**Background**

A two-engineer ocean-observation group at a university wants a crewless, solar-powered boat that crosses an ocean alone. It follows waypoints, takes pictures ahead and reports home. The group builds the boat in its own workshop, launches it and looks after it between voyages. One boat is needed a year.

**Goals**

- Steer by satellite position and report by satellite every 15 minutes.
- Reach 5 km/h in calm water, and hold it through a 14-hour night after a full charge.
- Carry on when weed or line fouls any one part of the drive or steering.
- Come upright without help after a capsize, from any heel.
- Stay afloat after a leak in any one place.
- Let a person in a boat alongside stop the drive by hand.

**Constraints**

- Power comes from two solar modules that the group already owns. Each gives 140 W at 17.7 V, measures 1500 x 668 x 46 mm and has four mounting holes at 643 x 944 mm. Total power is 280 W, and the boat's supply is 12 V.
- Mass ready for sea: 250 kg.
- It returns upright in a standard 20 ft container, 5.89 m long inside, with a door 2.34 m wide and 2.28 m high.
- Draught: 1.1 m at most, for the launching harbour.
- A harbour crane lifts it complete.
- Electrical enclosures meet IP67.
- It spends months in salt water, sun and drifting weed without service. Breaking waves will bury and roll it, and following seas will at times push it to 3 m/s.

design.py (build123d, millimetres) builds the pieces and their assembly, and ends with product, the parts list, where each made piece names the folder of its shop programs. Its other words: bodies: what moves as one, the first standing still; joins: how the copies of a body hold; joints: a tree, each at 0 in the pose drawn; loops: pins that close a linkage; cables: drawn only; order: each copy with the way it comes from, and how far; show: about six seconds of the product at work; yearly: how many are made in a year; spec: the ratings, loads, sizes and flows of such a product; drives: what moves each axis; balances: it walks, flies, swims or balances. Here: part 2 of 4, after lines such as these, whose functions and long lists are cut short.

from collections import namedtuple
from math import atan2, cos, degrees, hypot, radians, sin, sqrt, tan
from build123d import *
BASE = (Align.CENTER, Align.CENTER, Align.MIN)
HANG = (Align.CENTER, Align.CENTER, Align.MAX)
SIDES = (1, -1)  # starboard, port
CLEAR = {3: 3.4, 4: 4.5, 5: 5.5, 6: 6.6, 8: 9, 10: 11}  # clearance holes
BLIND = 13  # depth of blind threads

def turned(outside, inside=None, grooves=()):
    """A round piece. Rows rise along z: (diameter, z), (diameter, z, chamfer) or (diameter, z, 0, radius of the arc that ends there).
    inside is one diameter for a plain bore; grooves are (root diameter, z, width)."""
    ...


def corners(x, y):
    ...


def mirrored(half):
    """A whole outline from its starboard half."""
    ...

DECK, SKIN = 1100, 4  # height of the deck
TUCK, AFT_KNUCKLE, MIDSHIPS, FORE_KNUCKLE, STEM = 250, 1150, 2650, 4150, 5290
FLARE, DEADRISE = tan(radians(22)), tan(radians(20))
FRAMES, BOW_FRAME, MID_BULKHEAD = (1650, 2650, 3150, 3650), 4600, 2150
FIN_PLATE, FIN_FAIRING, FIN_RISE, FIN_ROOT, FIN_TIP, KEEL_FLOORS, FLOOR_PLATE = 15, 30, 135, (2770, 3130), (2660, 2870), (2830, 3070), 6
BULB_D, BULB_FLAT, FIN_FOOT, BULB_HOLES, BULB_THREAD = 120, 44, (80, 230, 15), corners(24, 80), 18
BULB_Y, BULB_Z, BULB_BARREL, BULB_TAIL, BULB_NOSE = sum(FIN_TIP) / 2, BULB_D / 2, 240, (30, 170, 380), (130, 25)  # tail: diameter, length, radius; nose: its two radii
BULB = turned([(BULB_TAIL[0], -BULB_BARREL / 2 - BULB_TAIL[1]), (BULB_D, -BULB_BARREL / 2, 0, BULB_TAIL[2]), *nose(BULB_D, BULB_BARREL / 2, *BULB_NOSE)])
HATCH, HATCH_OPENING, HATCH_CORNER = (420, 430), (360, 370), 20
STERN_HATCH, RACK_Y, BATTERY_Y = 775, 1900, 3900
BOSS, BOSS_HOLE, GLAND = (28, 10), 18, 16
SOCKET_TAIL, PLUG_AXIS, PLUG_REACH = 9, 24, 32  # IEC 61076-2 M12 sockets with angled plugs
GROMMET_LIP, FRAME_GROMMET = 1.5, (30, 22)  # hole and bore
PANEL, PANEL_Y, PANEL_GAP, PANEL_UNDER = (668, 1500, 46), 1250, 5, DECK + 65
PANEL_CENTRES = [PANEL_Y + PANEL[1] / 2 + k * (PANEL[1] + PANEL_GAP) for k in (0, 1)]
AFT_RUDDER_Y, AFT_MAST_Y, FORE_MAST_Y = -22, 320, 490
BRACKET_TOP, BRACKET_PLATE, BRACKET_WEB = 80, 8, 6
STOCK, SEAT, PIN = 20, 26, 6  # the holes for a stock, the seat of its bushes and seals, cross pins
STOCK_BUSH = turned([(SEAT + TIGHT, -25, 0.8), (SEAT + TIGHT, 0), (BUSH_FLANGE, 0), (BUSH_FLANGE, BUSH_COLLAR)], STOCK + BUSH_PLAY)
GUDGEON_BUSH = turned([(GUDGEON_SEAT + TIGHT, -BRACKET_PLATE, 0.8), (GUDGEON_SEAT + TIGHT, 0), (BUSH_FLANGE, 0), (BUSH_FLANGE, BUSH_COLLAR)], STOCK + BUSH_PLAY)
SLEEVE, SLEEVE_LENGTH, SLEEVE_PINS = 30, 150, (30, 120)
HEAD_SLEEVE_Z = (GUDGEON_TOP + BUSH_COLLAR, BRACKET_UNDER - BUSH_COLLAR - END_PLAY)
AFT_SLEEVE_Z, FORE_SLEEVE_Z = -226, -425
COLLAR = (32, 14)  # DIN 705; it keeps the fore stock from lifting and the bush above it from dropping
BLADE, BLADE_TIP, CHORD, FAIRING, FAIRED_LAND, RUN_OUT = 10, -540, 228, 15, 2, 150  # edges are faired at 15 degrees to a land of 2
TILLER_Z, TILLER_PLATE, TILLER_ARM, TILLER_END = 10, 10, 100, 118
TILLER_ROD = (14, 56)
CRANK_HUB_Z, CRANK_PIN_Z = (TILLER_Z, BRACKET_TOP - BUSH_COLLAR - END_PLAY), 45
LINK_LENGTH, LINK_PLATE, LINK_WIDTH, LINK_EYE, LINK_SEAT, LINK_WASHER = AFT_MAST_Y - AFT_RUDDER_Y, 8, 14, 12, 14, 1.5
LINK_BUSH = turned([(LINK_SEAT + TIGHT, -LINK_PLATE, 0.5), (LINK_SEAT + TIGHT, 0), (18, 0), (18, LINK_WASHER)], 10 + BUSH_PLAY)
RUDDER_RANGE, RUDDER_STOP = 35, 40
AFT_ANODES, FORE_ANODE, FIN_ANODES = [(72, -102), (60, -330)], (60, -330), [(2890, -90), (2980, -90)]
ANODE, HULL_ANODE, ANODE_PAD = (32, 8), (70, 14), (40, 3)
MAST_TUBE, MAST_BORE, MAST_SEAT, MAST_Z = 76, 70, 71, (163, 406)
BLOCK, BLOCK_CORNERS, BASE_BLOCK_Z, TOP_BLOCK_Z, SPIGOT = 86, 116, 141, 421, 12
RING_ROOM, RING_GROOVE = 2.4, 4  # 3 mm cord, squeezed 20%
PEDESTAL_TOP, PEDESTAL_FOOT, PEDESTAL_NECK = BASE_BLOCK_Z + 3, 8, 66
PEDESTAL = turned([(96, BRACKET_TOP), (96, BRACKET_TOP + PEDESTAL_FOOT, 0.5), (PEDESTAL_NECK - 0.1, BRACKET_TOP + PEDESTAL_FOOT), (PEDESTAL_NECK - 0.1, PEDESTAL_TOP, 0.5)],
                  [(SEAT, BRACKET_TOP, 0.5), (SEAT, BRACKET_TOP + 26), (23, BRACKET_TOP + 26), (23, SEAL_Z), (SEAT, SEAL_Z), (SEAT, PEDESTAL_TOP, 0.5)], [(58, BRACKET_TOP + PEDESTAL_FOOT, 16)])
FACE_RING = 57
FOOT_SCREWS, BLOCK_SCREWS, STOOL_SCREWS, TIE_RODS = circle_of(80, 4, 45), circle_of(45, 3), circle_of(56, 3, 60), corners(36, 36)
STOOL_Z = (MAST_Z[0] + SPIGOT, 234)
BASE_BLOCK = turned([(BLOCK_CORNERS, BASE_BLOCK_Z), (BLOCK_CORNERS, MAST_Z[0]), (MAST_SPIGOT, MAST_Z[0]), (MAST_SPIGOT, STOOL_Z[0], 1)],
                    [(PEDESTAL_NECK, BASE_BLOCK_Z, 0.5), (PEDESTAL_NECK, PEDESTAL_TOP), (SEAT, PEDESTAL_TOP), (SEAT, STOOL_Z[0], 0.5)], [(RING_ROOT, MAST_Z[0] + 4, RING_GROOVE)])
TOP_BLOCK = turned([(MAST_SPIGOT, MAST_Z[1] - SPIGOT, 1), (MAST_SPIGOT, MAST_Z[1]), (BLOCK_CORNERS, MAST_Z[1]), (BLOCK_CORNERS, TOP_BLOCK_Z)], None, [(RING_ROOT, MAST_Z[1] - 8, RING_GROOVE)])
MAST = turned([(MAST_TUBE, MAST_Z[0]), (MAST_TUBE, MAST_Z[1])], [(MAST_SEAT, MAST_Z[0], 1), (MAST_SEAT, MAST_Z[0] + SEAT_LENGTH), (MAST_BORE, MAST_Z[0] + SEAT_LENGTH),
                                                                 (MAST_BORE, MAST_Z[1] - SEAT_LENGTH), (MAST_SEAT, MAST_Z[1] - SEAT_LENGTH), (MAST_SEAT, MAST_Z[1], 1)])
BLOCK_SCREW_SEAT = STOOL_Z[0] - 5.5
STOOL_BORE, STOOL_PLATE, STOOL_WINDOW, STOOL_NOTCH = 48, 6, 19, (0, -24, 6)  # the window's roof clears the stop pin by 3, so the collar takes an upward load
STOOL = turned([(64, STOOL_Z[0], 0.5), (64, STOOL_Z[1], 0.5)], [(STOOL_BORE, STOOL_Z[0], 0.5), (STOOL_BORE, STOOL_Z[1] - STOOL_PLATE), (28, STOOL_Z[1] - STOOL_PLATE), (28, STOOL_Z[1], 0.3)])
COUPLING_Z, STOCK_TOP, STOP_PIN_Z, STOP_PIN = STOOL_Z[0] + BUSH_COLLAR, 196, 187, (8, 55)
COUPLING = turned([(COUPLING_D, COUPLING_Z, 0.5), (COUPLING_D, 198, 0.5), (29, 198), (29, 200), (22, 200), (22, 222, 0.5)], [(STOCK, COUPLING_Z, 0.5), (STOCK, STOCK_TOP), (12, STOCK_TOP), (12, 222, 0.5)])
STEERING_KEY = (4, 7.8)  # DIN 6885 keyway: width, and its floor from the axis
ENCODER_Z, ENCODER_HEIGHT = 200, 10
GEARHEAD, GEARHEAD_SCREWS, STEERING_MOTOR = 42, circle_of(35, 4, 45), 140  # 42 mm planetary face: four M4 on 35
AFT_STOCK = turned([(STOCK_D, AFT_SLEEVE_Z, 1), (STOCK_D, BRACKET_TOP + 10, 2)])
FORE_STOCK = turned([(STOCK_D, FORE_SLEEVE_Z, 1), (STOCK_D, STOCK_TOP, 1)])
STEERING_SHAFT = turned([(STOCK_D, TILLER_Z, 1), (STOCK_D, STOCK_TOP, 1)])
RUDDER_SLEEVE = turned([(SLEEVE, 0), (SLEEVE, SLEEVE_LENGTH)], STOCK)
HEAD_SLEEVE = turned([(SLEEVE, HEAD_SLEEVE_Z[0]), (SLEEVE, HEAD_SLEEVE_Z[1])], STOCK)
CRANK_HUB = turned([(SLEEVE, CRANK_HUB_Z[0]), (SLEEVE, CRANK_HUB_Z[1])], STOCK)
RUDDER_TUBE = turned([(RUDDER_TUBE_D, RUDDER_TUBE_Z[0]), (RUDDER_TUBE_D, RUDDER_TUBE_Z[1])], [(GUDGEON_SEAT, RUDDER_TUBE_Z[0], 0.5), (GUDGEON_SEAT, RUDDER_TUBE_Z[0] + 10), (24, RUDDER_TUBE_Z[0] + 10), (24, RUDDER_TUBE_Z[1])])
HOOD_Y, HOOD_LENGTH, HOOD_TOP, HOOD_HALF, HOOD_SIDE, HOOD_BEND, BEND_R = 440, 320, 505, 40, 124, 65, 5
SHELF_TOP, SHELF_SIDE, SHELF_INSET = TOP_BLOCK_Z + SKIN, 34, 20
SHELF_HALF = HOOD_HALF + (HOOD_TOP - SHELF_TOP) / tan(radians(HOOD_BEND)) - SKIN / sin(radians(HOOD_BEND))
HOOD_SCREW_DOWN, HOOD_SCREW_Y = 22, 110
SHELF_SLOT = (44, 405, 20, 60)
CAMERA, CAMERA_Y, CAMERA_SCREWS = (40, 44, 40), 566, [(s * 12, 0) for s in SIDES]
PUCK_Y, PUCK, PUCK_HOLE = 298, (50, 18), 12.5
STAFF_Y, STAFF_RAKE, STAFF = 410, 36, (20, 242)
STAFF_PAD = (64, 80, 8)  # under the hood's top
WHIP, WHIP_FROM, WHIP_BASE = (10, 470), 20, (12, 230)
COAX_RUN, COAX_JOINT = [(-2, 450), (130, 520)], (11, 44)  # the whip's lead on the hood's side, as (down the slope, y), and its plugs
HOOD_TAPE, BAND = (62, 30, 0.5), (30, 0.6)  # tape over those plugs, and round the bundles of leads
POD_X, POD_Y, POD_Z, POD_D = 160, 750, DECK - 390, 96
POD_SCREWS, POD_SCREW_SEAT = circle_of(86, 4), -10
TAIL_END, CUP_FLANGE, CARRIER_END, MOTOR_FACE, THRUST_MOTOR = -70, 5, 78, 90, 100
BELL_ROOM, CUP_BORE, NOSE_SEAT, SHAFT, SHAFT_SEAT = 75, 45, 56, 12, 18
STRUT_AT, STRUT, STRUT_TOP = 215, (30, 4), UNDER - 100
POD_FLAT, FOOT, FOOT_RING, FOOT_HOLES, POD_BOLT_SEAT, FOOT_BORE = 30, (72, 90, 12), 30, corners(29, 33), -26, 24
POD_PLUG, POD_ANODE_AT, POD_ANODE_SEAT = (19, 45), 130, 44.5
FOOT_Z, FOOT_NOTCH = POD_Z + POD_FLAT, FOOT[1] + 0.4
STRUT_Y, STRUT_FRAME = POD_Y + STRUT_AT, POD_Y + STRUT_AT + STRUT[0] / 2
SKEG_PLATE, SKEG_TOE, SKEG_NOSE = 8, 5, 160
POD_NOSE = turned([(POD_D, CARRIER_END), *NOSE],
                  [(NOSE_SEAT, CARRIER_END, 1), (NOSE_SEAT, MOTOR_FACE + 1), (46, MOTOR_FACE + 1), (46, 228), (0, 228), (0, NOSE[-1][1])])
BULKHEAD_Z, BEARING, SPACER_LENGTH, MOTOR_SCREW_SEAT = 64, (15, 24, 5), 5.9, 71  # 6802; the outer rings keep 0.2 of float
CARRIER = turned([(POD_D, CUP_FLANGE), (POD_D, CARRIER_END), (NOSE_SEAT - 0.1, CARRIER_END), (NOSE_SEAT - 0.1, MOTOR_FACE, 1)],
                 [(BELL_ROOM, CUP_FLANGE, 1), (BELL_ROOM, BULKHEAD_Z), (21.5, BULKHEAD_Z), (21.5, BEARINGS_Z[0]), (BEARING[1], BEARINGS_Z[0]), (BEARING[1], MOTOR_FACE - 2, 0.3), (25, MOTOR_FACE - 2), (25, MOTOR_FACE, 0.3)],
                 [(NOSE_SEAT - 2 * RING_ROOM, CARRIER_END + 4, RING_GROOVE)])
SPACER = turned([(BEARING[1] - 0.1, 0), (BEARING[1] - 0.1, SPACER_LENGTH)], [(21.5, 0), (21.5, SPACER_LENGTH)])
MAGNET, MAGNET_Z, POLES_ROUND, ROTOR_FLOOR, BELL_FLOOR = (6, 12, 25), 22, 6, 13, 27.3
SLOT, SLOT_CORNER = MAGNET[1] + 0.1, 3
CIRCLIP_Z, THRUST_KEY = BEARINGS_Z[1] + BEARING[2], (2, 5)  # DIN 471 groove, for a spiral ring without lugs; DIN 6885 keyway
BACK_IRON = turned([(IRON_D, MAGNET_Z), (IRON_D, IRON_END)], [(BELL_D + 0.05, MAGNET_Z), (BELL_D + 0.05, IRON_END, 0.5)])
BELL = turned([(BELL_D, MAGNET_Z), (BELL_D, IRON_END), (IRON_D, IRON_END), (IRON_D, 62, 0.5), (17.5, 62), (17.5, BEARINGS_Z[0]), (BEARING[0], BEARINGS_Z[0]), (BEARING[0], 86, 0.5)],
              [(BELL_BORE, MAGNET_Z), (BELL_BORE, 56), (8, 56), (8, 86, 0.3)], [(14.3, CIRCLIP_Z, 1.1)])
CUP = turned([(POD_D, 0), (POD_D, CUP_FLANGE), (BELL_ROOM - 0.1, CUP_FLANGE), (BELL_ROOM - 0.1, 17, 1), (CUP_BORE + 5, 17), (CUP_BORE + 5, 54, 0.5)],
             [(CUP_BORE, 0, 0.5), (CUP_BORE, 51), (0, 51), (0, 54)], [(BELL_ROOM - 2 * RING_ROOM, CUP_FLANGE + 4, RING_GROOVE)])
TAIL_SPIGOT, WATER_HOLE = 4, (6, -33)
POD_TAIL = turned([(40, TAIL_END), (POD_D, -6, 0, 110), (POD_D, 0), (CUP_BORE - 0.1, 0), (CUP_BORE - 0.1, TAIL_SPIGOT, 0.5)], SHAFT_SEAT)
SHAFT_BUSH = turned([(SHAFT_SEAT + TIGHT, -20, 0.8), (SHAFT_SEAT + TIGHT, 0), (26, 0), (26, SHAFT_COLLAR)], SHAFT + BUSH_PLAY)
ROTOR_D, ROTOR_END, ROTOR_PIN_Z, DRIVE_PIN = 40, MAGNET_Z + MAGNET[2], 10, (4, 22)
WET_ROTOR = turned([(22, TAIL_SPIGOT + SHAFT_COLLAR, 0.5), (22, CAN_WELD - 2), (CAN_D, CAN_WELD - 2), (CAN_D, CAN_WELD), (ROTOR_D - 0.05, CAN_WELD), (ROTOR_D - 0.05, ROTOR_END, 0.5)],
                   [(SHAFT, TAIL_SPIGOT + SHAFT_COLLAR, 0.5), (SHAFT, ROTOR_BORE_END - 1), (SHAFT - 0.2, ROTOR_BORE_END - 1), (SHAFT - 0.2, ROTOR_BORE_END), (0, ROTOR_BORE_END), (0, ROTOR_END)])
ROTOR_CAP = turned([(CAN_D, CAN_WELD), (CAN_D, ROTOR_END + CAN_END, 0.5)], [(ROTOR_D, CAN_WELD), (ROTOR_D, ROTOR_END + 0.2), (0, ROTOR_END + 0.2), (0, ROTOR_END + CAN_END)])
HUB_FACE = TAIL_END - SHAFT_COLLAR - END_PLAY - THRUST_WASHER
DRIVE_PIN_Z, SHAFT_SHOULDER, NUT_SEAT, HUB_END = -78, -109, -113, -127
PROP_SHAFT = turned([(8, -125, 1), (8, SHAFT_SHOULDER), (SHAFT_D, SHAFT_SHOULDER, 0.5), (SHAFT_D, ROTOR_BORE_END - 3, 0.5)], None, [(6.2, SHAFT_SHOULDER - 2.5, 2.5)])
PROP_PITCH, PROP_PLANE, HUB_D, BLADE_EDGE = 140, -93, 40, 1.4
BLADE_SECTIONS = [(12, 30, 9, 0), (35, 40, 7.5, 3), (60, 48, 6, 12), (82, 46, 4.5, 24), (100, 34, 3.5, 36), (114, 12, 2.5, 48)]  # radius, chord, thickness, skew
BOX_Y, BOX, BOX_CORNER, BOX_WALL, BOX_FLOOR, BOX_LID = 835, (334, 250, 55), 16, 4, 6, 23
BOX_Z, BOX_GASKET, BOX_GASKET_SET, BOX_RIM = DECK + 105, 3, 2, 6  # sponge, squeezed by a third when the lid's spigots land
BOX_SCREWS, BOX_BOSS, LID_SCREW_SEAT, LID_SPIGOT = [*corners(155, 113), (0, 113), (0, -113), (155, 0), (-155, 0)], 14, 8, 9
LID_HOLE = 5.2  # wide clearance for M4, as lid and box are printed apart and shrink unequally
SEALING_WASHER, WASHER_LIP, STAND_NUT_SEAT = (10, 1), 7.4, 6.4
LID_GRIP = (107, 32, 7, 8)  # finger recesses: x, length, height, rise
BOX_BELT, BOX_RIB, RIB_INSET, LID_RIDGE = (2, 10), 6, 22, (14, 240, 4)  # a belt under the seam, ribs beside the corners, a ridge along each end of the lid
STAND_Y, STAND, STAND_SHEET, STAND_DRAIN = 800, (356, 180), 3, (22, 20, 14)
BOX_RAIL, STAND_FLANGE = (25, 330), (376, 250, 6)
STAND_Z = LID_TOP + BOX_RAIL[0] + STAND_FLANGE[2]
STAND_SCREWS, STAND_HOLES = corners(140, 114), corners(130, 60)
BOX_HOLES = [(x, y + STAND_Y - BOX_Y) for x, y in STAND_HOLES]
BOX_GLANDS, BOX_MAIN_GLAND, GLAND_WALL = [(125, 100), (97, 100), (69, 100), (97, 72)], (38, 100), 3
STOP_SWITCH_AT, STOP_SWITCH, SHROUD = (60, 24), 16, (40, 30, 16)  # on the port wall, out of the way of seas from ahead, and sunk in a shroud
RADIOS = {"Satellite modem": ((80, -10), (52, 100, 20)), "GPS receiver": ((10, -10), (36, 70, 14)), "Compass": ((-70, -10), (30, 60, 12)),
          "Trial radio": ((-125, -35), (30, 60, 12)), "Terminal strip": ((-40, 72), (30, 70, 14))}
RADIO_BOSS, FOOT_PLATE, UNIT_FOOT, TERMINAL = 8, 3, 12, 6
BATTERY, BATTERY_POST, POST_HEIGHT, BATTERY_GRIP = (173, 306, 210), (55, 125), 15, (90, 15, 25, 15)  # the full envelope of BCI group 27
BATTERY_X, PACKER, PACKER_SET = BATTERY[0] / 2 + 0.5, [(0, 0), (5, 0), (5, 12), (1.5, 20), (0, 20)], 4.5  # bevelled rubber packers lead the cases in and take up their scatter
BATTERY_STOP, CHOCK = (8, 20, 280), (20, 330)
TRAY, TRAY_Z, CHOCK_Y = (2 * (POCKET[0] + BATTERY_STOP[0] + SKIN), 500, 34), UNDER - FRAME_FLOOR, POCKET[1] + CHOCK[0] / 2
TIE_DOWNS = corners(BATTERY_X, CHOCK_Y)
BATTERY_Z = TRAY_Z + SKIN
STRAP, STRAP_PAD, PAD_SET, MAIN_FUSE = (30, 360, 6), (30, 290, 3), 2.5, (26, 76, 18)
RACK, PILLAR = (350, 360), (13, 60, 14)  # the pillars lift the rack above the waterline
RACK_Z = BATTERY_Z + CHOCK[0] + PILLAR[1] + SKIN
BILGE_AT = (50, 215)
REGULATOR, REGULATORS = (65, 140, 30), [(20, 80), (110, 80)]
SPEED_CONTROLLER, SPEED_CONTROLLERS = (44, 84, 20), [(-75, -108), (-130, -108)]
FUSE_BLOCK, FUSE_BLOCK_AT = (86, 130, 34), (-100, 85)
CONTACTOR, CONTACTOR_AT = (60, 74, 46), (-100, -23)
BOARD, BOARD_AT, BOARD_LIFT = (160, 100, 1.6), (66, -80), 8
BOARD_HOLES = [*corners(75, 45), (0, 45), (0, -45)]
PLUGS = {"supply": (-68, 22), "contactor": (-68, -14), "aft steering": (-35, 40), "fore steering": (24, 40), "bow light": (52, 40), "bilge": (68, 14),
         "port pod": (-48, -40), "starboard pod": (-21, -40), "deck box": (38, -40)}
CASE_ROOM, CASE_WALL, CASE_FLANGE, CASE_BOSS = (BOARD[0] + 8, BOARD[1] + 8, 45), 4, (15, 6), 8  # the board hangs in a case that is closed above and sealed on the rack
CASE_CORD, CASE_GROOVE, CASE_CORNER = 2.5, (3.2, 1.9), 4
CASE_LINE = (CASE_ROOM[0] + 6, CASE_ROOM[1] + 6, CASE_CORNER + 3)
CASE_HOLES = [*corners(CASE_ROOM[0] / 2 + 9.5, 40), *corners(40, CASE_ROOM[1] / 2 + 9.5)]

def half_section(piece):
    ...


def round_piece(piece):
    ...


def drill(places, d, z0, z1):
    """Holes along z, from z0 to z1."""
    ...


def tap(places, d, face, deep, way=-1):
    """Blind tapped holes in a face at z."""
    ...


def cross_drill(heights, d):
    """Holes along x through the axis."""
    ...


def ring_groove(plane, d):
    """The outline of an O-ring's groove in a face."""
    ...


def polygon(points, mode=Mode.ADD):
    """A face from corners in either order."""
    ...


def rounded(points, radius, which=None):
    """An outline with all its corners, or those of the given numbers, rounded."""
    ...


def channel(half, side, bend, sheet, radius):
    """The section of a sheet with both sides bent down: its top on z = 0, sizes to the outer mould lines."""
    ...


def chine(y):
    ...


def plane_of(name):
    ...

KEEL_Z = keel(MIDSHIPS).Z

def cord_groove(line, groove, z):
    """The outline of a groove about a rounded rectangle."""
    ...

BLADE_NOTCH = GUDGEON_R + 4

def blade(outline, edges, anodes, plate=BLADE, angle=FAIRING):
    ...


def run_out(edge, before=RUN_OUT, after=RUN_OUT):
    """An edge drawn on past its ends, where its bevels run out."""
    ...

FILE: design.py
def make_rudder_head():
    foot, step = TILLER_Z + TILLER_PLATE, HEAD_SLEEVE_Z[1] - 3
    with BuildPart() as p:
        with BuildSketch():
            add(rounded([(SLEEVE / 2, foot), (CHORD, foot), (CHORD, BRACKET_TOP), (BLADE_NOTCH, BRACKET_TOP), (BLADE_NOTCH, step), (SLEEVE / 2, step)], 25, (2,)))
        extrude(amount=BLADE)
    return p.part


def lever(tail=0):
    """An arm to port about the stock; the tiller also has a tail that lies between blade and head."""
    with BuildPart() as p:
        with BuildSketch():
            Circle(22)
            add(rounded([(0, -18), (0, 18), (-TILLER_END, 11), (-TILLER_END, -11)], 4, (2, 3)))
            if tail:
                polygon(mirrored([(15, 0), (BLADE / 2 + 1, -tail)]))
        extrude(amount=TILLER_PLATE)
        drill([(0, 0)], SLEEVE + 0.3, 0, TILLER_PLATE)
        drill([(-TILLER_ARM, 0)], 8, 0, TILLER_PLATE)
    return p.part


def make_tiller():
    return lever(CHORD)


def make_crank():
    return lever()


def make_tiller_rod():
    with BuildPart() as p:
        Cylinder(TILLER_ROD[0] / 2, TILLER_ROD[1], align=BASE)
    return p.part


def make_drag_link():
    with BuildPart() as p:
        with BuildSketch() as outline:
            with Locations((0, LINK_LENGTH / 2)):
                Rectangle(LINK_WIDTH, LINK_LENGTH)
            with Locations((0, 0), (0, LINK_LENGTH)):
                Circle(LINK_EYE)
            fillet([v for v in outline.vertices() if abs(abs(v.X) - LINK_WIDTH / 2) < 0.01], 10)
        extrude(amount=LINK_PLATE)
        drill([(0, 0), (0, LINK_LENGTH)], LINK_SEAT, 0, LINK_PLATE)
    return p.part


def pinned(piece, heights, d=PIN, stop=False):
    with BuildPart() as p:
        revolve(half_section(piece), Axis.Z)
        cross_drill(heights, d)
        if stop:
            cross_drill([STOP_PIN_Z], STOP_PIN[0])
    return p.part


AFT_PINS, FORE_PINS = [AFT_SLEEVE_Z + z for z in SLEEVE_PINS], [FORE_SLEEVE_Z + z for z in SLEEVE_PINS]


def make_aft_stock():
    return pinned(AFT_STOCK, AFT_PINS)


def make_fore_stock():
    return pinned(FORE_STOCK, FORE_PINS, stop=True)


def make_steering_shaft():
    return pinned(STEERING_SHAFT, [CRANK_PIN_Z], stop=True)


def make_rudder_sleeve():
    return pinned(RUDDER_SLEEVE, SLEEVE_PINS)


def make_crank_hub():
    return pinned(CRANK_HUB, [CRANK_PIN_Z])


def make_head_sleeve():
    return round_piece(HEAD_SLEEVE)


def make_rudder_tube():
    return round_piece(RUDDER_TUBE)


def make_stock_bush():
    return round_piece(STOCK_BUSH)


def make_gudgeon_bush():
    return round_piece(GUDGEON_BUSH)


def make_link_bush():
    return round_piece(LINK_BUSH)


# ================================================================ fin and bulb; the fin's outline is (y, height above the keel)
FIN_FOOT_Z = BULB_Z + BULB_FLAT
FIN_END, FIN_SEAT, FIN_SHOULDER = FIN_FOOT_Z + FIN_FOOT[2] - KEEL_Z, FIN_PLATE / 2 * DEADRISE, -20
FIN_BAY = (FRAMES[1] + SKIN / 2, FRAMES[2] - SKIN / 2)
FIN_TRAIL, FIN_LEAD = [(FIN_ROOT[0], FIN_SHOULDER), (FIN_TIP[0], FIN_END)], [(FIN_TIP[1], FIN_END), (FIN_ROOT[1], FIN_SHOULDER)]
FIN = [*FIN_TRAIL, *FIN_LEAD, (FIN_ROOT[1], FIN_SEAT), (FIN_BAY[1], FIN_SEAT), (FIN_BAY[1], FIN_RISE), (FIN_BAY[0], FIN_RISE), (FIN_BAY[0], FIN_SEAT), (FIN_ROOT[0], FIN_SEAT)]
FIN_BEVELS = [run_out(FIN_TRAIL, before=0), run_out(FIN_LEAD, after=0)]  # they stop short of the hull


def make_fin():
    """Its root passes the bottom and runs from frame to frame."""
    return blade(FIN, FIN_BEVELS, FIN_ANODES, FIN_PLATE, FIN_FAIRING)


def make_keel_floor():
    """Half a floor, from the fin's root to the chine, with a limber hole."""
    x, z = chine(MIDSHIPS).X, chine(MIDSHIPS).Z - KEEL_Z
    with BuildPart() as p:
        with BuildSketch():
            polygon([(FIN_PLATE / 2, 22), (30, 30 * DEADRISE), (x, z), (x + (FIN_RISE - z) * FLARE, FIN_RISE), (FIN_PLATE / 2, FIN_RISE)])
        extrude(amount=FLOOR_PLATE)
    return p.part


def make_fin_foot():
    with BuildPart() as p:
        with BuildSketch():
            RectangleRounded(*FIN_FOOT[:2], 10)
        extrude(amount=FIN_FOOT[2])
        drill(BULB_HOLES, CLEAR[10], 0, FIN_FOOT[2])
    return p.part


def make_bulb():
    """z runs forward, y up."""
    with BuildPart() as p:
        revolve(half_section(BULB), Axis.Z)
        with Locations((0, BULB_FLAT, 0)):
            Box(BULB_D, BULB_D, FIN_FOOT[1] + 2, align=(Align.CENTER, Align.MIN, Align.CENTER), mode=Mode.SUBTRACT)
        with Locations(Plane((0, 0, 0), x_dir=(1, 0, 0), z_dir=(0, 1, 0))):
            tap(BULB_HOLES, 10, BULB_FLAT, BULB_THREAD)
    return p.part


# ================================================================ steering columns
def make_pedestal():
    with BuildPart() as p:
        revolve(half_section(PEDESTAL), Axis.Z)
        drill(FOOT_SCREWS, CLEAR[6], BRACKET_TOP, BRACKET_TOP + PEDESTAL_FOOT)
        tap(BLOCK_SCREWS, 5, PEDESTAL_TOP, BLIND)
        extrude(ring_groove(Plane.XY.offset(PEDESTAL_TOP), FACE_RING), amount=-RING_ROOM, mode=Mode.SUBTRACT)
    return p.part


def make_base_block():
    with BuildPart() as p:
        revolve(half_section(BASE_BLOCK), Axis.Z)
        Box(BLOCK, BLOCK, DECK, align=BASE, mode=Mode.INTERSECT)
        drill(TIE_RODS, 6, BASE_BLOCK_Z, MAST_Z[0])
        drill(BLOCK_SCREWS, CLEAR[5], PEDESTAL_TOP, STOOL_Z[0])
        drill(BLOCK_SCREWS, 9, BLOCK_SCREW_SEAT, STOOL_Z[0])
        tap(STOOL_SCREWS, 4, STOOL_Z[0], BLIND)
    return p.part


def make_top_block():
    with BuildPart() as p:
        revolve(half_section(TOP_BLOCK), Axis.Z)
        Box(BLOCK, BLOCK, DECK, align=BASE, mode=Mode.INTERSECT)
        drill(TIE_RODS, CLEAR[6], MAST_Z[1], TOP_BLOCK_Z)
        drill([(0, 0)], GLAND, MAST_Z[1] - SPIGOT, TOP_BLOCK_Z)  # M16 x 1.5 for the socket
    return p.part


def make_mast_tube():
    return round_piece(MAST)


STOOL_SET_SCREW_Z = ENCODER_Z + ENCODER_HEIGHT / 2


def make_stool():
    with BuildPart() as p:
        revolve(half_section(STOOL), Axis.Z)
        drill(STOOL_SCREWS, CLEAR[4], *STOOL_Z)
        drill(GEARHEAD_SCREWS, CLEAR[4], STOOL_Z[1] - STOOL_PLATE, STOOL_Z[1])
        drill([STOOL_NOTCH[:2]], STOOL_NOTCH[2], STOOL_Z[1] - STOOL_PLATE, STOOL_Z[1])
        with BuildSketch(Plane.XY.offset(STOOL_Z[0])):  # the stop pin's window
            apex = -STOP_PIN[0] / 2 / sin(radians(RUDDER_STOP))
            polygon([(apex, 0), *((apex + 50, s * 50 * tan(radians(RUDDER_STOP))) for s in SIDES)])
        extrude(amount=STOOL_WINDOW, mode=Mode.SUBTRACT)
        with Locations(Plane((0, 0, STOOL_SET_SCREW_Z), z_dir=(0, 1, 0))):
            Cylinder(2, BLOCK, align=BASE, mode=Mode.SUBTRACT)
    return p.part


def keyway(key, z0, z1):
    with Locations((key[1] / 2, 0, z0)):
        Box(key[1], key[0], z1 - z0, align=BASE, mode=Mode.SUBTRACT)


def make_coupling():
    with BuildPart() as p:
        revolve(half_section(COUPLING), Axis.Z)
        keyway(STEERING_KEY, STOCK_TOP, STOOL_Z[1])
        cross_drill([STOP_PIN_Z], STOP_PIN[0])
    return p.part


# ================================================================ hood
def side_screws():
    """The four screws through the hood's sides, on the shelf's outer face: z points outward. About the shelf's top."""
    along, out = Vector(cos(radians(HOOD_BEND)), 0, -sin(radians(HOOD_BEND))), Vector(sin(radians(HOOD_BEND)), 0, cos(radians(HOOD_BEND)))
    at = Vector(SHELF_HALF, 0, 0) + along * HOOD_SCREW_DOWN
    return [Plane((s * at.X, y, at.Z), z_dir=(s * out.X, 0, out.Z)) for s in SIDES for y in (HOOD_SCREW_Y, -HOOD_SCREW_Y)]


SHELF_TONGUE = SHELF_HALF - (BEND_R + SKIN) * tan(radians(HOOD_BEND / 2)) - 1
SHELF_RODS = [(x, y + at - HOOD_Y) for at in (AFT_MAST_Y, FORE_MAST_Y) for x, y in TIE_RODS]
SHELF_HOLES = [(SHELF_RODS, CLEAR[6]), ([(0, at - HOOD_Y) for at in (AFT_MAST_Y, FORE_MAST_Y)], 32), ([(x, y + CAMERA_Y - HOOD_Y) for x, y in CAMERA_SCREWS], CLEAR[4])]
SHELF_ENDS = (AFT_MAST_Y - BLOCK / 2 - 3 - HOOD_Y, HOOD_LENGTH / 2 - SKIN - 2)


def shelf_web():
    """The shelf's flat middle with its holes and the slot for the leads."""
    with BuildSketch() as web:
        polygon(mirrored([(SHELF_TONGUE, y) for y in SHELF_ENDS]))
        for places, d in SHELF_HOLES:
            with Locations(*places):
                Circle(d / 2, mode=Mode.SUBTRACT)
        with Locations((SHELF_SLOT[0], SHELF_SLOT[1] - HOOD_Y)):
            SlotOverall(SHELF_SLOT[3], SHELF_SLOT[2], rotation=90, mode=Mode.SUBTRACT)
    return web.sketch


def make_shelf():
    with BuildPart() as p:
        extrude(channel(SHELF_HALF, SHELF_SIDE, HOOD_BEND, SKIN, BEND_R), amount=HOOD_LENGTH / 2 - SHELF_INSET, both=True)
        Box(2 * SHELF_TONGUE, HOOD_LENGTH, 2 * SKIN, mode=Mode.SUBTRACT)
        extrude(shelf_web(), amount=-SKIN)
        with Locations(*side_screws()):
            Cylinder(2, 2 * SKIN, mode=Mode.SUBTRACT)
    return p.part


def make_hood():
    with BuildPart() as p:
        extrude(channel(HOOD_HALF, HOOD_SIDE, HOOD_BEND, SKIN, BEND_R), amount=HOOD_LENGTH / 2, both=True)
        drill([(0, PUCK_Y - HOOD_Y)], PUCK_HOLE, -SKIN, 0)
        with Locations((0, 0, SHELF_TOP - HOOD_TOP)), Locations(*side_screws()):
            Cylinder(CLEAR[4] / 2, 2 * SKIN, mode=Mode.SUBTRACT)
    return p.part


def make_gable():
    """Closes the hood's fore end above the shelf, with a window for the camera."""
    height = HOOD_TOP - SKIN - SHELF_TOP
    with BuildPart() as p:
        with BuildSketch():
            add(rounded(mirrored([(SHELF_HALF, 0), (SHELF_HALF - height / tan(radians(HOOD_BEND)), height)]), BEND_R + 0.5, (1, 2)))
            with Locations((0, CAMERA[2] / 2)):
                Circle(14, mode=Mode.SUBTRACT)
        extrude(amount=SKIN)
    return p.part


def make_staff_pad():
    with BuildPart() as p:
        with BuildSketch():
            RectangleRounded(*STAFF_PAD[:2], 5)
        extrude(amount=STAFF_PAD[2])
    return p.part


def make_staff():
    d, length = STAFF
    with BuildPart() as p:
        with Locations((0, 0, length)):
            Cylinder(d / 2, length + d, align=HANG)
        split(bisect_by=Plane((0, 0, 0), z_dir=(0, sin(radians(STAFF_RAKE)), cos(radians(STAFF_RAKE)))))
        tap([(0, 0)], 5, length, BLIND)
    return p.part


# ================================================================ pods
def make_pod_nose():
    with BuildPart() as p:
        revolve(half_section(POD_NOSE), Axis.Z)
        tap(POD_SCREWS, 5, CARRIER_END, BLIND + 1, way=1)
        with Locations((0, POD_FLAT, STRUT_AT)):
            Box(POD_D, POD_D, FOOT_NOTCH, align=(Align.CENTER, Align.MIN, Align.CENTER), mode=Mode.SUBTRACT)
        with Locations(Plane((0, 0, STRUT_AT), x_dir=(1, 0, 0), z_dir=(0, 1, 0))):
            drill([(0, 0)], GLAND, 0, POD_FLAT)  # M16 x 1.5 for the socket
            drill(FOOT_HOLES, CLEAR[6], -POD_D, POD_FLAT)
            drill(FOOT_HOLES, 11, -POD_D, POD_BOLT_SEAT)
        with Locations(Plane((0, 0, POD_ANODE_AT), z_dir=(0, -1, 0))):
            drill([(0, 0)], ANODE[0] + 2, POD_ANODE_SEAT, POD_D)
            tap([(0, 0)], 6, POD_ANODE_SEAT, BLIND + 1)
        extrude(ring_groove(Plane((0, POD_FLAT, STRUT_AT), z_dir=(0, 1, 0)), FOOT_RING), amount=-RING_ROOM, mode=Mode.SUBTRACT)
    return p.part


def make_carrier():
    with BuildPart() as p:
        revolve(half_section(CARRIER), Axis.Z)
        drill(POD_SCREWS, CLEAR[5], CUP_FLANGE, CARRIER_END)
        drill(GEARHEAD_SCREWS, CLEAR[4], BULKHEAD_Z, MOTOR_FACE)
        drill(GEARHEAD_SCREWS, 8, BULKHEAD_Z, MOTOR_SCREW_SEAT)
    return p.part


def make_bearing_spacer():
    return round_piece(SPACER)


def magnet_slots(floor, z0, z1):
    """Flat-floored slots along z, open outward."""
    with BuildSketch(Plane.YZ.offset(floor)) as outline:
        with Locations((0, (z0 + z1) / 2)):
            RectangleRounded(SLOT, z1 - z0, SLOT_CORNER)
    for k in range(POLES_ROUND):
        extrude(outline.sketch.rotate(Axis.Z, 360 * k / POLES_ROUND), amount=2 * MAGNET[0], mode=Mode.SUBTRACT)


MAGNET_SLOT = (MAGNET_Z - SLOT_CORNER, ROTOR_END + SLOT_CORNER)


def make_bell():
    with BuildPart() as p:
        revolve(half_section(BELL), Axis.Z)
        magnet_slots(BELL_FLOOR, *MAGNET_SLOT)
        drill(GEARHEAD_SCREWS, 8, ROTOR_END, BULKHEAD_Z)  # a key reaches the motor's screws through these
        keyway(THRUST_KEY, ROTOR_END, MOTOR_FACE)
    return p.part


def make_back_iron():
    return round_piece(BACK_IRON)


def make_cup():
    with BuildPart() as p:
        revolve(half_section(CUP), Axis.Z)
        drill(POD_SCREWS, CLEAR[5], 0, CUP_FLANGE)
    return p.part


def make_pod_tail():
    with BuildPart() as p:
        revolve(half_section(POD_TAIL), Axis.Z)
        drill(POD_SCREWS, CLEAR[5], TAIL_END, 0)
        drill(POD_SCREWS, 12, TAIL_END, POD_SCREW_SEAT)
        with Locations(Rot(0, 0, 45)):
            cross_drill([WATER_HOLE[1]], WATER_HOLE[0])  # the sea wets the bushes
    return p.part


def make_shaft_bush():
    return round_piece(SHAFT_BUSH)


def make_wet_rotor():
    with BuildPart() as p:
        revolve(half_section(WET_ROTOR), Axis.Z)
        magnet_slots(ROTOR_FLOOR, *MAGNET_SLOT)
        cross_drill([ROTOR_PIN_Z], DRIVE_PIN[0])
    return p.part


def make_rotor_cap():
    return round_piece(ROTOR_CAP)


def make_propeller_shaft():
    return pinned(PROP_SHAFT, [ROTOR_PIN_Z, DRIVE_PIN_Z], DRIVE_PIN[0])


def blade_section(radius, chord, thick, skew, hand, turn):
    """A lens on the pitch helix, swept back along it so that weed slides off."""
    angle, helix = radians(turn - hand * skew), atan2(PROP_PITCH, radians(360) * radius)
    out, round_ = Vector(cos(angle), sin(angle), 0), Vector(-sin(angle), cos(angle), 0) * hand
    with BuildSketch(Plane(out * radius + Vector(0, 0, PROP_PLANE - PROP_PITCH * skew / 360), x_dir=round_ * cos(helix) + Vector(0, 0, sin(helix)), z_dir=out)) as section:
        with BuildLine():
            for s in SIDES:
                ThreePointArc((s * chord / 2, s * BLADE_EDGE / 2), (0, s * thick / 2), (-s * chord / 2, s * BLADE_EDGE / 2))
                Line((-s * chord / 2, s * BLADE_EDGE / 2), (-s * chord / 2, -s * BLADE_EDGE / 2))
        make_face()
    return section.sketch


def propeller(hand):
    with BuildPart() as p:
        revolve(half_section(turned([(26, HUB_END), (HUB_D, HUB_END + 30, 0, 68), (HUB_D, HUB_FACE)])), Axis.Z)
        for turn in (90, 270):
            loft([blade_section(*row, hand, turn) for row in BLADE_SECTIONS])
        drill([(0, 0)], SHAFT + 0.3, SHAFT_SHOULDER, HUB_FACE)
        drill([(0, 0)], 8.5, NUT_SEAT, SHAFT_SHOULDER)
        drill([(0, 0)], 20, HUB_END, NUT_SEAT)
        with Locations((0, 0, HUB_FACE)):
            Box(DRIVE_PIN[1] + 2, DRIVE_PIN[0] + 0.3, HUB_FACE - DRIVE_PIN_Z + 2.5, align=HANG, mode=Mode.SUBTRACT)
    return p.part


def make_right_propeller():
    return propeller(1)


def make_left_propeller():
    return propeller(-1)


STRUT_LENGTH = round(STRUT_TOP - FOOT_Z - FOOT[2])


def make_strut():
    with BuildPart() as p:
        Cylinder(STRUT[0] / 2, STRUT_LENGTH, align=BASE)
        drill([(0, 0)], STRUT[0] - 2 * STRUT[1], 0, STRUT_LENGTH)
    return p.part


def make_strut_foot():
    with BuildPart() as p:
        with BuildSketch():
            RectangleRounded(*FOOT[:2], 5)
        extrude(amount=FOOT[2])
        drill([(0, 0)], FOOT_BORE, 0, FOOT[2])
        drill(FOOT_HOLES, 6, 0, FOOT[2])
    return p.part


def make_skeg():
    """A swept web ahead of the strut, about the strut's front on the foot."""
    plane, x = plane_of("Run plate").offset(SKIN), POD_X - SKEG_PLATE / 2
    hull = lambda y: plane.origin.Z - (plane.z_dir.X * (x - plane.origin.X) + plane.z_dir.Y * (STRUT_FRAME + y - plane.origin.Y)) / plane.z_dir.Z - FOOT_Z - FOOT[2]
    with BuildPart() as p:
        with BuildSketch():
            polygon([(0, 0), (SKEG_TOE, 0), (SKEG_NOSE, hull(SKEG_NOSE) - 5), (SKEG_NOSE, hull(SKEG_NOSE)), (0, hull(0))])
        extrude(amount=SKEG_PLATE)
    return p.part


# ================================================================ deck box
def make_box_rail():
    size, length = BOX_RAIL
    with BuildPart() as p:
        Box(length, size, size, align=BASE)
        tap([(s * STAND_SCREWS[0][0], 0) for s in SIDES], 6, size, BLIND)
    return p.part


def make_stand_flange():
    with BuildPart() as p:
        with BuildSketch():
            RectangleRounded(*STAND_FLANGE[:2], 8)
            RectangleRounded(STAND[0] - 60, STAND[1] - 50, 20, mode=Mode.SUBTRACT)
        extrude(amount=STAND_FLANGE[2])
        drill(STAND_SCREWS, CLEAR[6], 0, STAND_FLANGE[2])
    return p.part

def make_stand():
    with BuildPart() as p:
        extrude(channel(STAND[0] / 2, BOX_Z - STAND_Z, 90, STAND_SHEET, BEND_R), amount=STAND[1] / 2, both=True)
        drill(STAND_HOLES, STAND_NUT_SEAT, -STAND_SHEET, 0)  # seats of M5 clinch nuts
    return p.part


def make_stand_end():
    with BuildPart() as p:
        with BuildSketch():
            add(rounded(mirrored([(STAND[0] / 2 - STAND_SHEET, 0), (STAND[0] / 2 - STAND_SHEET, BOX_Z - STAND_Z - STAND_SHEET)]), BEND_R + 0.5, (1, 2)))
        extrude(amount=STAND_SHEET)
        drill([STAND_DRAIN[1:]], STAND_DRAIN[0], 0, STAND_SHEET)
    return p.part


def unit_holes(at, size):
    """The two screws of a unit with a foot at each end."""
    return [(at[0], at[1] + s * (size[1] - UNIT_FOOT) / 2) for s in SIDES]


RADIO_SCREWS = [hole for at, size in RADIOS.values() for hole in unit_holes(at, size)]
SWITCH_WALL = Plane((-BOX[0] / 2, *STOP_SWITCH_AT), z_dir=(-1, 0, 0))


def box_rim(wall):
    """The box's wall, seen from above, with the bosses of the lid's screws."""
    with BuildSketch() as rim:
        RectangleRounded(*BOX[:2], BOX_CORNER)
        RectangleRounded(BOX[0] - 2 * wall, BOX[1] - 2 * wall, BOX_CORNER - wall, mode=Mode.SUBTRACT)
        with Locations(*BOX_SCREWS):
            Circle(BOX_BOSS / 2 + 2)
    return rim.sketch


def make_deck_box():
    with BuildPart() as p:
        with BuildSketch():
            RectangleRounded(*BOX[:2], BOX_CORNER)
        extrude(amount=BOX_FLOOR)
        extrude(box_rim(BOX_WALL), amount=BOX[2])
        proud, belt = BOX_BELT
        with BuildSketch(Plane.XY.offset(BOX[2])):
            RectangleRounded(BOX[0] + 2 * proud, BOX[1] + 2 * proud, BOX_CORNER + proud)
            RectangleRounded(BOX[0] - BOX_WALL, BOX[1] - BOX_WALL, BOX_CORNER, mode=Mode.SUBTRACT)
        extrude(amount=-belt)
        with Locations(*corners(BOX[0] / 2 - RIB_INSET, BOX[1] / 2)):
            Box(BOX_RIB, 2 * proud, BOX[2], align=BASE)
        with Locations(*corners(BOX[0] / 2, BOX[1] / 2 - RIB_INSET)):
            Box(2 * proud, BOX_RIB, BOX[2], align=BASE)
        with Locations(*[(x, y, BOX_FLOOR) for x, y in RADIO_SCREWS]):
            Cylinder(6, RADIO_BOSS, align=BASE)
        drill(RADIO_SCREWS, 5, BOX_FLOOR + RADIO_BOSS - 10, BOX_FLOOR + RADIO_BOSS)  # M4 heat-set inserts
        drill(BOX_SCREWS, 5, BOX[2] - 10, BOX[2])
        drill(BOX_HOLES, CLEAR[5], 0, BOX_FLOOR)
        drill(BOX_GLANDS, 12.3, 0, BOX_FLOOR)
        drill([BOX_MAIN_GLAND], 16.3, 0, BOX_FLOOR)
        drill(BOX_GLANDS, 25, GLAND_WALL, BOX_FLOOR)  # seats of the glands' nuts
        drill([BOX_MAIN_GLAND], 31, GLAND_WALL, BOX_FLOOR)
        with Locations(SWITCH_WALL):
            Cylinder(SHROUD[0] / 2, SHROUD[2], align=BASE)
            Cylinder(SHROUD[1] / 2, SHROUD[2], align=BASE, mode=Mode.SUBTRACT)
            Cylinder(STOP_SWITCH / 2 + 0.2, 2 * BOX_WALL, mode=Mode.SUBTRACT)
    return p.part


def make_box_gasket():
    with BuildPart() as p:
        extrude(box_rim(BOX_RIM), amount=BOX_GASKET)
        drill(BOX_SCREWS, LID_SPIGOT + 0.5, 0, BOX_GASKET)
    return p.part


def make_box_lid():
    x, length, height, rise = LID_GRIP
    with BuildPart() as p:
        with BuildSketch():
            RectangleRounded(*BOX[:2], BOX_CORNER)
        extrude(amount=BOX_LID)
        chamfer(p.edges().group_by(Axis.Z)[-1], 4)
        with BuildSketch(Plane.XY.offset(BOX_LID)):
            with Locations(*[(s * BOX_SCREWS[0][0], 0) for s in SIDES]):
                RectangleRounded(*LID_RIDGE[:2], 6.5)
        extrude(amount=LID_RIDGE[2])
        with BuildSketch():
            RectangleRounded(*BOX[:2], BOX_CORNER)
            add(box_rim(BOX_RIM), mode=Mode.SUBTRACT)
        extrude(amount=BOX_LID - BOX_WALL, mode=Mode.SUBTRACT)
        with Locations(*BOX_SCREWS):
            Cylinder(LID_SPIGOT / 2, BOX_GASKET_SET, align=HANG)
        drill(BOX_SCREWS, LID_HOLE, -BOX_GASKET_SET, BOX_LID)
        drill(BOX_SCREWS, 8.5, LID_SCREW_SEAT, BOX_LID + LID_RIDGE[2])
        with BuildSketch(Plane.XZ.offset(BOX[1] / 2)):
            with Locations((x, rise), (-x, rise)):
                SlotOverall(length, height)
        extrude(amount=-3, mode=Mode.SUBTRACT)
    return p.part


# ================================================================ trays, rack and board
def make_tray():
    """Made with its sides down, and set in the hull the other way up."""
    with BuildPart() as p:
        extrude(channel(TRAY[0] / 2, TRAY[2], 90, SKIN, BEND_R), amount=TRAY[1] / 2, both=True)
        drill([(-BILGE_AT[0], BILGE_AT[1])], 10, -SKIN, 0)  # drain, tapped for the bilge sensor
    return p.part


def make_chock():
    size, length = CHOCK
    with BuildPart() as p:
        Box(length, size, size, align=BASE)
        drill([(s * BATTERY_X, 0) for s in SIDES], 8, 0, size)
    return p.part


def make_battery_stop():
    with BuildPart() as p:
        Box(*BATTERY_STOP)
    return p.part


def make_packer():
    with BuildPart() as p:
        with BuildSketch():
            polygon(PACKER)
        extrude(amount=BATTERY_STOP[2] / 2, both=True)
    return p.part


def make_battery_strap():
    with BuildPart() as p:
        with BuildSketch():
            RectangleRounded(*STRAP[:2], 6)
        extrude(amount=STRAP[2])
        drill([(0, s * CHOCK_Y) for s in SIDES], CLEAR[8], 0, STRAP[2])
        drill(unit_holes((0, 0), MAIN_FUSE), 4, 0, STRAP[2])
    return p.part


def make_strap_pad():
    with BuildPart() as p:
        with BuildSketch():
            RectangleRounded(*STRAP_PAD[:2], 3)
        extrude(amount=STRAP_PAD[2])
    return p.part


RACK_UNITS = [*((at, REGULATOR) for at in REGULATORS), *((at, SPEED_CONTROLLER) for at in SPEED_CONTROLLERS), (FUSE_BLOCK_AT, FUSE_BLOCK), (CONTACTOR_AT, CONTACTOR)]
RACK_SCREWS = [hole for at, size in RACK_UNITS for hole in unit_holes(at, size)]
CASE_SCREWS = [(x + BOARD_AT[0], y + BOARD_AT[1]) for x, y in CASE_HOLES]


def make_rack():
    with BuildPart() as p:
        with BuildSketch():
            RectangleRounded(*RACK, HATCH_CORNER)
        extrude(amount=SKIN)
        drill(TIE_DOWNS, CLEAR[8], 0, SKIN)
        drill(RACK_SCREWS + CASE_SCREWS, 4, 0, SKIN)
    return p.part


def make_controller_case():
    (w, l, h), (flange, thick), board_top = CASE_ROOM, CASE_FLANGE, BOARD_LIFT + BOARD[2]
    with BuildPart() as p:
        for out, height in ((flange, thick), (CASE_WALL, h + CASE_WALL)):
            with BuildSketch():
                RectangleRounded(w + 2 * out, l + 2 * out, CASE_CORNER + out)
            extrude(amount=height)
        with BuildSketch():
            RectangleRounded(w, l, CASE_CORNER)
        extrude(amount=h, mode=Mode.SUBTRACT)
        with BuildSketch(Plane.XY.offset(h)):  # the board's bosses stand out from the long walls
            with Locations(*[(x, y * (1 + 3 / abs(y))) for x, y in BOARD_HOLES]):
                SlotCenterToCenter(6, CASE_BOSS, rotation=90)
        extrude(amount=board_top - h)
        drill(BOARD_HOLES, 4, board_top, board_top + 8)  # M3 heat-set inserts
        drill(PLUGS.values(), GLAND + 0.3, h, h + CASE_WALL)
        drill(CASE_HOLES, CLEAR[4], 0, thick)
        extrude(cord_groove(CASE_LINE, CASE_GROOVE, 0), amount=CASE_GROOVE[1], mode=Mode.SUBTRACT)
    return p.part


def make_controller_board():
    with BuildPart() as p:
        Box(*BOARD, align=BASE)
        drill(BOARD_HOLES, 3.2, 0, BOARD[2])
    return p.part


# ================================================================ bought parts
def stack(*steps, bore=0):
    """Round steps (diameter, from z, to z) on one axis."""
    with BuildPart() as p:
        for d, z0, z1 in steps:
            with Locations((0, 0, z0)):
                Cylinder(d / 2, z1 - z0, align=BASE)
        if bore:
            drill([(0, 0)], bore, min(s[1] for s in steps), max(s[2] for s in steps))
    return p.part


def socket(across, top, deep):
    with BuildSketch(Plane.XY.offset(top - deep)) as key:
        RegularPolygon(across / 2, 6, major_radius=False)
    extrude(key.sketch, amount=deep, mode=Mode.SUBTRACT)


def make_cap_screw(d, length):
    head, key = {3: (5.5, 2.5), 4: (7, 3), 5: (8.5, 4), 6: (10, 5), 8: (13, 6), 10: (16, 8)}[d]
    with BuildPart() as p:
        revolve(half_section(turned([(d, -length, d / 10), (d, 0), (head, 0), (head, d, d / 10)])), Axis.Z)
        socket(key, d, 0.55 * d)
    return p.part


def make_button_screw(d, length):
    head, key = {4: (7.6, 2.5), 6: (10.5, 4)}[d]
    with BuildPart() as p:
        revolve(half_section(turned([(d, -length, d / 10), (d, 0), (head, 0), (head, d / 12), (0.76 * d, 0.55 * d, 0, d)])), Axis.Z)
        socket(key, 0.55 * d, 0.35 * d)
    return p.part


def make_shoulder_screw():
    with BuildPart() as p:
        add(stack((8, -13, 0), (10, 0, 10), (16, 10, 17)))
        socket(5, 17, 4)
    return p.part


def make_nut(d, across, height, collar=0):
    with BuildPart() as p:
        with BuildSketch():
            RegularPolygon(across / 2, 6, major_radius=False)
        extrude(amount=height)
        if collar:
            Cylinder(0.46 * across, height + collar, align=BASE)
        drill([(0, 0)], d, 0, height + collar)
    return p.part


def make_rod(d, length):
    return round_piece(turned([(d, -length, d / 10), (d, 0)]))


def make_o_ring(bore, cord=3):
    with BuildPart() as p:
        Torus((bore + cord) / 2, cord / 2)
    return p.part


def make_cord(line, groove, cord):
    """Stretched onto the groove's inner wall."""
    (w, l, r), slack = line, groove[0] - cord
    with BuildSketch() as path:
        RectangleRounded(w - slack, l - slack, r - slack / 2)
    with BuildPart() as p:
        with BuildSketch(Plane.XZ):
            with Locations(((w - slack) / 2, 0)):
                Circle(cord / 2)
        sweep(path=path.sketch.wire())
    return p.part


def make_grommet(hole, bore):
    return stack((hole + 1, -SKIN - GROMMET_LIP, -SKIN), (hole, -SKIN, 0), (hole + 4, 0, GROMMET_LIP), bore=bore)


def make_spring_pin(d, length):
    with BuildPart() as p:
        revolve(half_section(turned([(d, 0, d / 15), (d, length, d / 15)], [(0.62 * d, 0), (0.62 * d, length)])), Axis.Z)
        with Locations((d / 2, 0)):
            Box(d, 0.4, length, align=BASE, mode=Mode.SUBTRACT)
    return p.part


def make_collar():
    d, width = COLLAR
    with BuildPart() as p:
        add(stack((d, -width / 2, width / 2), bore=STOCK))
        with Locations(ALONG_X):
            Cylinder(3, d, align=BASE, mode=Mode.SUBTRACT)
    return p.part


def make_gland(d):
    across, cap, height, bore = {12: (15, 16.7, 22, 5), 16: (19, 21.2, 25, 9)}[d]
    with BuildPart() as p:
        revolve(half_section(turned([(d, -8), (d, 5.5), (cap, 5.5), (cap, height - 6), (cap - 5, height, 0, 10)])), Axis.Z)
        add(make_nut(d, across, 3.5))
        drill([(0, 0)], bore, -8, height)
    return p.part


def make_socket():
    with BuildPart() as p:
        add(make_nut(12, 19, 4))
        add(stack((GLAND, -SOCKET_TAIL, 0), (12, 0, 14)))
    return p.part


def make_angled_plug():
    """On its socket's origin; the lead leaves along x."""
    with BuildPart() as p:
        add(stack((15, 4, 17), (14, 17, PLUG_AXIS + 7.5)))
        with Locations(Plane((0, 0, PLUG_AXIS), z_dir=(1, 0, 0))):
            Cylinder(6, PLUG_REACH, align=BASE)
        drill([(0, 0)], 12, 4, 15)
    return p.part


def make_straight_plug(d, top):
    with BuildPart() as p:
        add(stack((d, 4, top)))
        drill([(0, 0)], 12, 4, 15)
    return p.part


def make_magnet():
    with BuildPart() as p:
        Box(*MAGNET, align=(Align.MIN, Align.CENTER, Align.MIN))
    return p.part


def make_pillar():
    across, height, stud = PILLAR
    with BuildPart() as p:
        with BuildSketch():
            RegularPolygon(across / 2, 6, major_radius=False)
        extrude(amount=height)
        Cylinder(4, stud, align=HANG)
        drill([(0, 0)], 8, height - 16, height)
    return p.part


def make_gearmotor(length, pilot, shaft):
    """The case, its face on z = 0 and its output toward -z."""
    with BuildPart() as p:
        add(stack((pilot - 0.02, -2, 0), (GEARHEAD, 0, 0.42 * length), (GEARHEAD - 2, 0.42 * length, length)))
        drill([(0, 0)], shaft + 0.1, -2, 12)
        drill([(0, 0)], 24.2, 11.9, 20.1)
        drill(GEARHEAD_SCREWS, 4, 0, 9)
    return p.part


def make_gearmotor_output(shaft, length, key):
    with BuildPart() as p:
        add(stack((shaft, -length, 12), (24, 12, 20)))
        with Locations(((key[1] - 0.2) / 2, 0, 2 - length)):
            Box(key[1] - 0.2, key[0], 14, align=BASE)
    return p.part


def make_unit(size, terminals=()):
    """A potted electric unit with a foot at each end and its terminals on top."""
    w, l, h = size
    with BuildPart() as p:
        Box(w, l - 2 * UNIT_FOOT, h, align=BASE)
        fillet(p.edges().filter_by(Axis.Z), 3)
        Box(w / 2, l, FOOT_PLATE, align=BASE)
        drill(unit_holes((0, 0), size), CLEAR[4], 0, FOOT_PLATE)
        for x, y in terminals:
            with Locations((x, y, h)):
                Cylinder(4.5, TERMINAL, align=BASE)
    return p.part


def make_battery():
    with BuildPart() as p:
        Box(*BATTERY, align=BASE)
        fillet(p.edges().filter_by(Axis.Z), 8)
        with Locations(*[(BATTERY_POST[0], s * BATTERY_POST[1], BATTERY[2]) for s in SIDES]):
            Cylinder(9, POST_HEIGHT, align=BASE)
        w, deep, height, under = BATTERY_GRIP
        with Locations(*[(0, s * BATTERY[1] / 2, BATTERY[2] - under) for s in SIDES]):
            Box(w, 2 * deep, height, align=HANG, mode=Mode.SUBTRACT)
    return p.part


def make_camera():
    w, l, h = CAMERA
    with BuildPart() as p:
        Box(w, l, h, align=BASE)
        fillet(p.edges().filter_by(Axis.Y), 4)
        with Locations(Plane((0, l / 2, h / 2), z_dir=(0, 1, 0))):
            Cylinder(12, 5, align=BASE)
        drill(CAMERA_SCREWS, 4, 0, 8)
    return p.part


def make_puck_antenna():
    d, h = PUCK
    return round_piece(turned([(12, -14), (12, 0), (d - 8, 0), (d - 8, 5), (d, 5), (d, h + 5, 4)]))


def make_whip_antenna():
    return round_piece(turned([(WHIP_BASE[0], 0, 1), (WHIP_BASE[0], WHIP_BASE[1]), (WHIP[0], WHIP_BASE[1] + 10), (WHIP[0], WHIP[1], 2)]))


def make_eye_bolt():
    with BuildPart() as p:
        add(stack((5, -10, 0), (13, 0, 4)))
        with Locations(Plane((0, 0, 14), z_dir=(0, 1, 0))):
            Torus(10, 2.2)
    return p.part


WHIP_X = (STAFF[0] + WHIP_BASE[0]) / 2


def make_lashing(width, thick, tail=0):
    """A band round staff and whip; a cable tie has a head and a tail."""
    slope = (STAFF[0] - WHIP_BASE[0]) / 2 / WHIP_X
    with BuildPart() as p:
        with BuildSketch():
            for more, mode in ((thick, Mode.ADD), (0, Mode.SUBTRACT)):
                rounds = [(0, STAFF[0] / 2 + more), (WHIP_X, WHIP_BASE[0] / 2 + more)]
                for x, r in rounds:
                    with Locations((x, 0)):
                        Circle(r, mode=mode)
                touch = [(x + r * slope, r * sqrt(1 - slope**2)) for x, r in rounds]
                polygon([*touch, *((x, -y) for x, y in touch[::-1])], mode)
            if tail:
                with Locations((WHIP_X + WHIP_BASE[0] / 2 + thick / 2, 0)):
                    Rectangle(5, 6, align=(Align.MIN, Align.CENTER))
                    Rectangle(tail, thick, align=(Align.MIN, Align.CENTER))
        extrude(amount=width)
    return p.part


def make_band(w, h):
    """Tape round a bundle of leads."""
    width, thick = BAND
    with BuildPart() as p:
        with BuildSketch():
            RectangleRounded(w + 2 * thick, h + 2 * thick, 3.5 + thick)
            RectangleRounded(w, h, 3.5, mode=Mode.SUBTRACT)
        extrude(amount=width / 2, both=True)
    return p.part


def make_hood_tape():
    """Over the coaxial joint, whose axis is z, and down onto the hood at -y."""
    (length, width, thick), r = HOOD_TAPE, COAX_JOINT[0] / 2
    with BuildPart() as p:
        with BuildSketch():
            with Locations((0, -r)):
                Rectangle(length, thick, align=(Align.CENTER, Align.MIN))
            for more, mode in ((thick, Mode.ADD), (0, Mode.SUBTRACT)):
                with Locations((0, -r)):
                    Rectangle(2 * (r + more), r, align=(Align.CENTER, Align.MIN), mode=mode)
                with BuildSketch(mode=Mode.PRIVATE) as arch:
                    Circle(r + more)
                    split(bisect_by=Plane.XZ, keep=Keep.BOTTOM)
                add(arch.sketch, mode=mode)
        extrude(amount=width / 2, both=True)
    return p.part


# ================================================================ places
def up(x, y, z):
    return Location((x, y, z))


def facing(at, way):
    """At a point, with z along way."""
    return Plane(at, z_dir=way).location


def athwart(y, z, thickness=0):
    """A plate that stands across the boat from y forward, its own y upward."""
    return Plane((0, y + thickness, z), x_dir=(1, 0, 0), z_dir=(0, -1, 0)).location


def fore_and_aft(x, y, z, thickness, way):
    """A plate that stands along the boat about x, its own x forward (1) or aft (-1) and its own y upward."""
    return Plane((x - way * thickness / 2, y, z), x_dir=(0, way, 0), z_dir=(way, 0, 0)).location


OVER, ALONG_X = Rot(180, 0, 0), Rot(0, 90, 0)
AFT_RUDDER = up(0, AFT_RUDDER_Y, DECK)
MASTS = [up(0, y, DECK) for y in (AFT_MAST_Y, FORE_MAST_Y)]
PODS = [Plane((s * POD_X, POD_Y, POD_Z), x_dir=(-1, 0, 0), z_dir=(0, 1, 0)).location for s in SIDES]
FEET = [up(s * POD_X, STRUT_Y, 0) for s in SIDES]
PANELS = [up(0, y, PANEL_UNDER) for y in PANEL_CENTRES]
LINK_PINS = [up(-TILLER_ARM, y, DECK + TILLER_Z + TILLER_PLATE) for y in (AFT_RUDDER_Y, AFT_MAST_Y)]
HOOD_OUT, HOOD_DOWN = Vector(sin(radians(HOOD_BEND)), 0, cos(radians(HOOD_BEND))), Vector(cos(radians(HOOD_BEND)), 0, -sin(radians(HOOD_BEND)))
COAX_A, COAX_B = (Vector(HOOD_HALF, y, DECK + HOOD_TOP) + HOOD_DOWN * down + HOOD_OUT * COAX_JOINT[0] / 2 for down, y in COAX_RUN)
COAX_AT = Plane((COAX_A + COAX_B) / 2, x_dir=HOOD_OUT.cross(COAX_B - COAX_A), z_dir=COAX_B - COAX_A).location
COAX_ENDS = [(COAX_A + COAX_B) / 2 + (COAX_B - COAX_A).normalized() * s * COAX_JOINT[1] / 2 for s in (-1, 1)]
STAFF_AT = up(0, STAFF_Y, DECK + HOOD_TOP) * Rot(STAFF_RAKE, 0, 0)
BOX_AT, ON_RACK = up(0, BOX_Y, BOX_Z), up(0, RACK_Y, RACK_Z)
BATTERY_TOP = BATTERY_Z + BATTERY[2]
STRAP_Z, BOARD_Z, CASE_TOP = BATTERY_TOP + PAD_SET, RACK_Z + BOARD_LIFT, CASE_ROOM[2] + CASE_WALL
CASE_AT = ON_RACK * up(*BOARD_AT, 0)
STRAPS = [up(s * BATTERY_X, BATTERY_Y, STRAP_Z + STRAP[2]) for s in SIDES]
RADIO_Z = BOX_FLOOR + RADIO_BOSS
BLADE_PADS = [facing((BLADE / 2, y - aft, DECK + z), (1, 0, 0)) for y, places in ((AFT_RUDDER_Y, AFT_ANODES), (FORE_MAST_Y, [FORE_ANODE])) for aft, z in places]
FIN_PADS = [facing((s * FIN_PLATE / 2, y, KEEL_Z + z), (s, 0, 0)) for s, (y, z) in zip(SIDES, FIN_ANODES)]
ANODES = [*(pad * up(0, 0, ANODE_PAD[1]) for pad in BLADE_PADS), *(pod * facing((0, -POD_ANODE_SEAT, POD_ANODE_AT), (0, -1, 0)) for pod in PODS)]
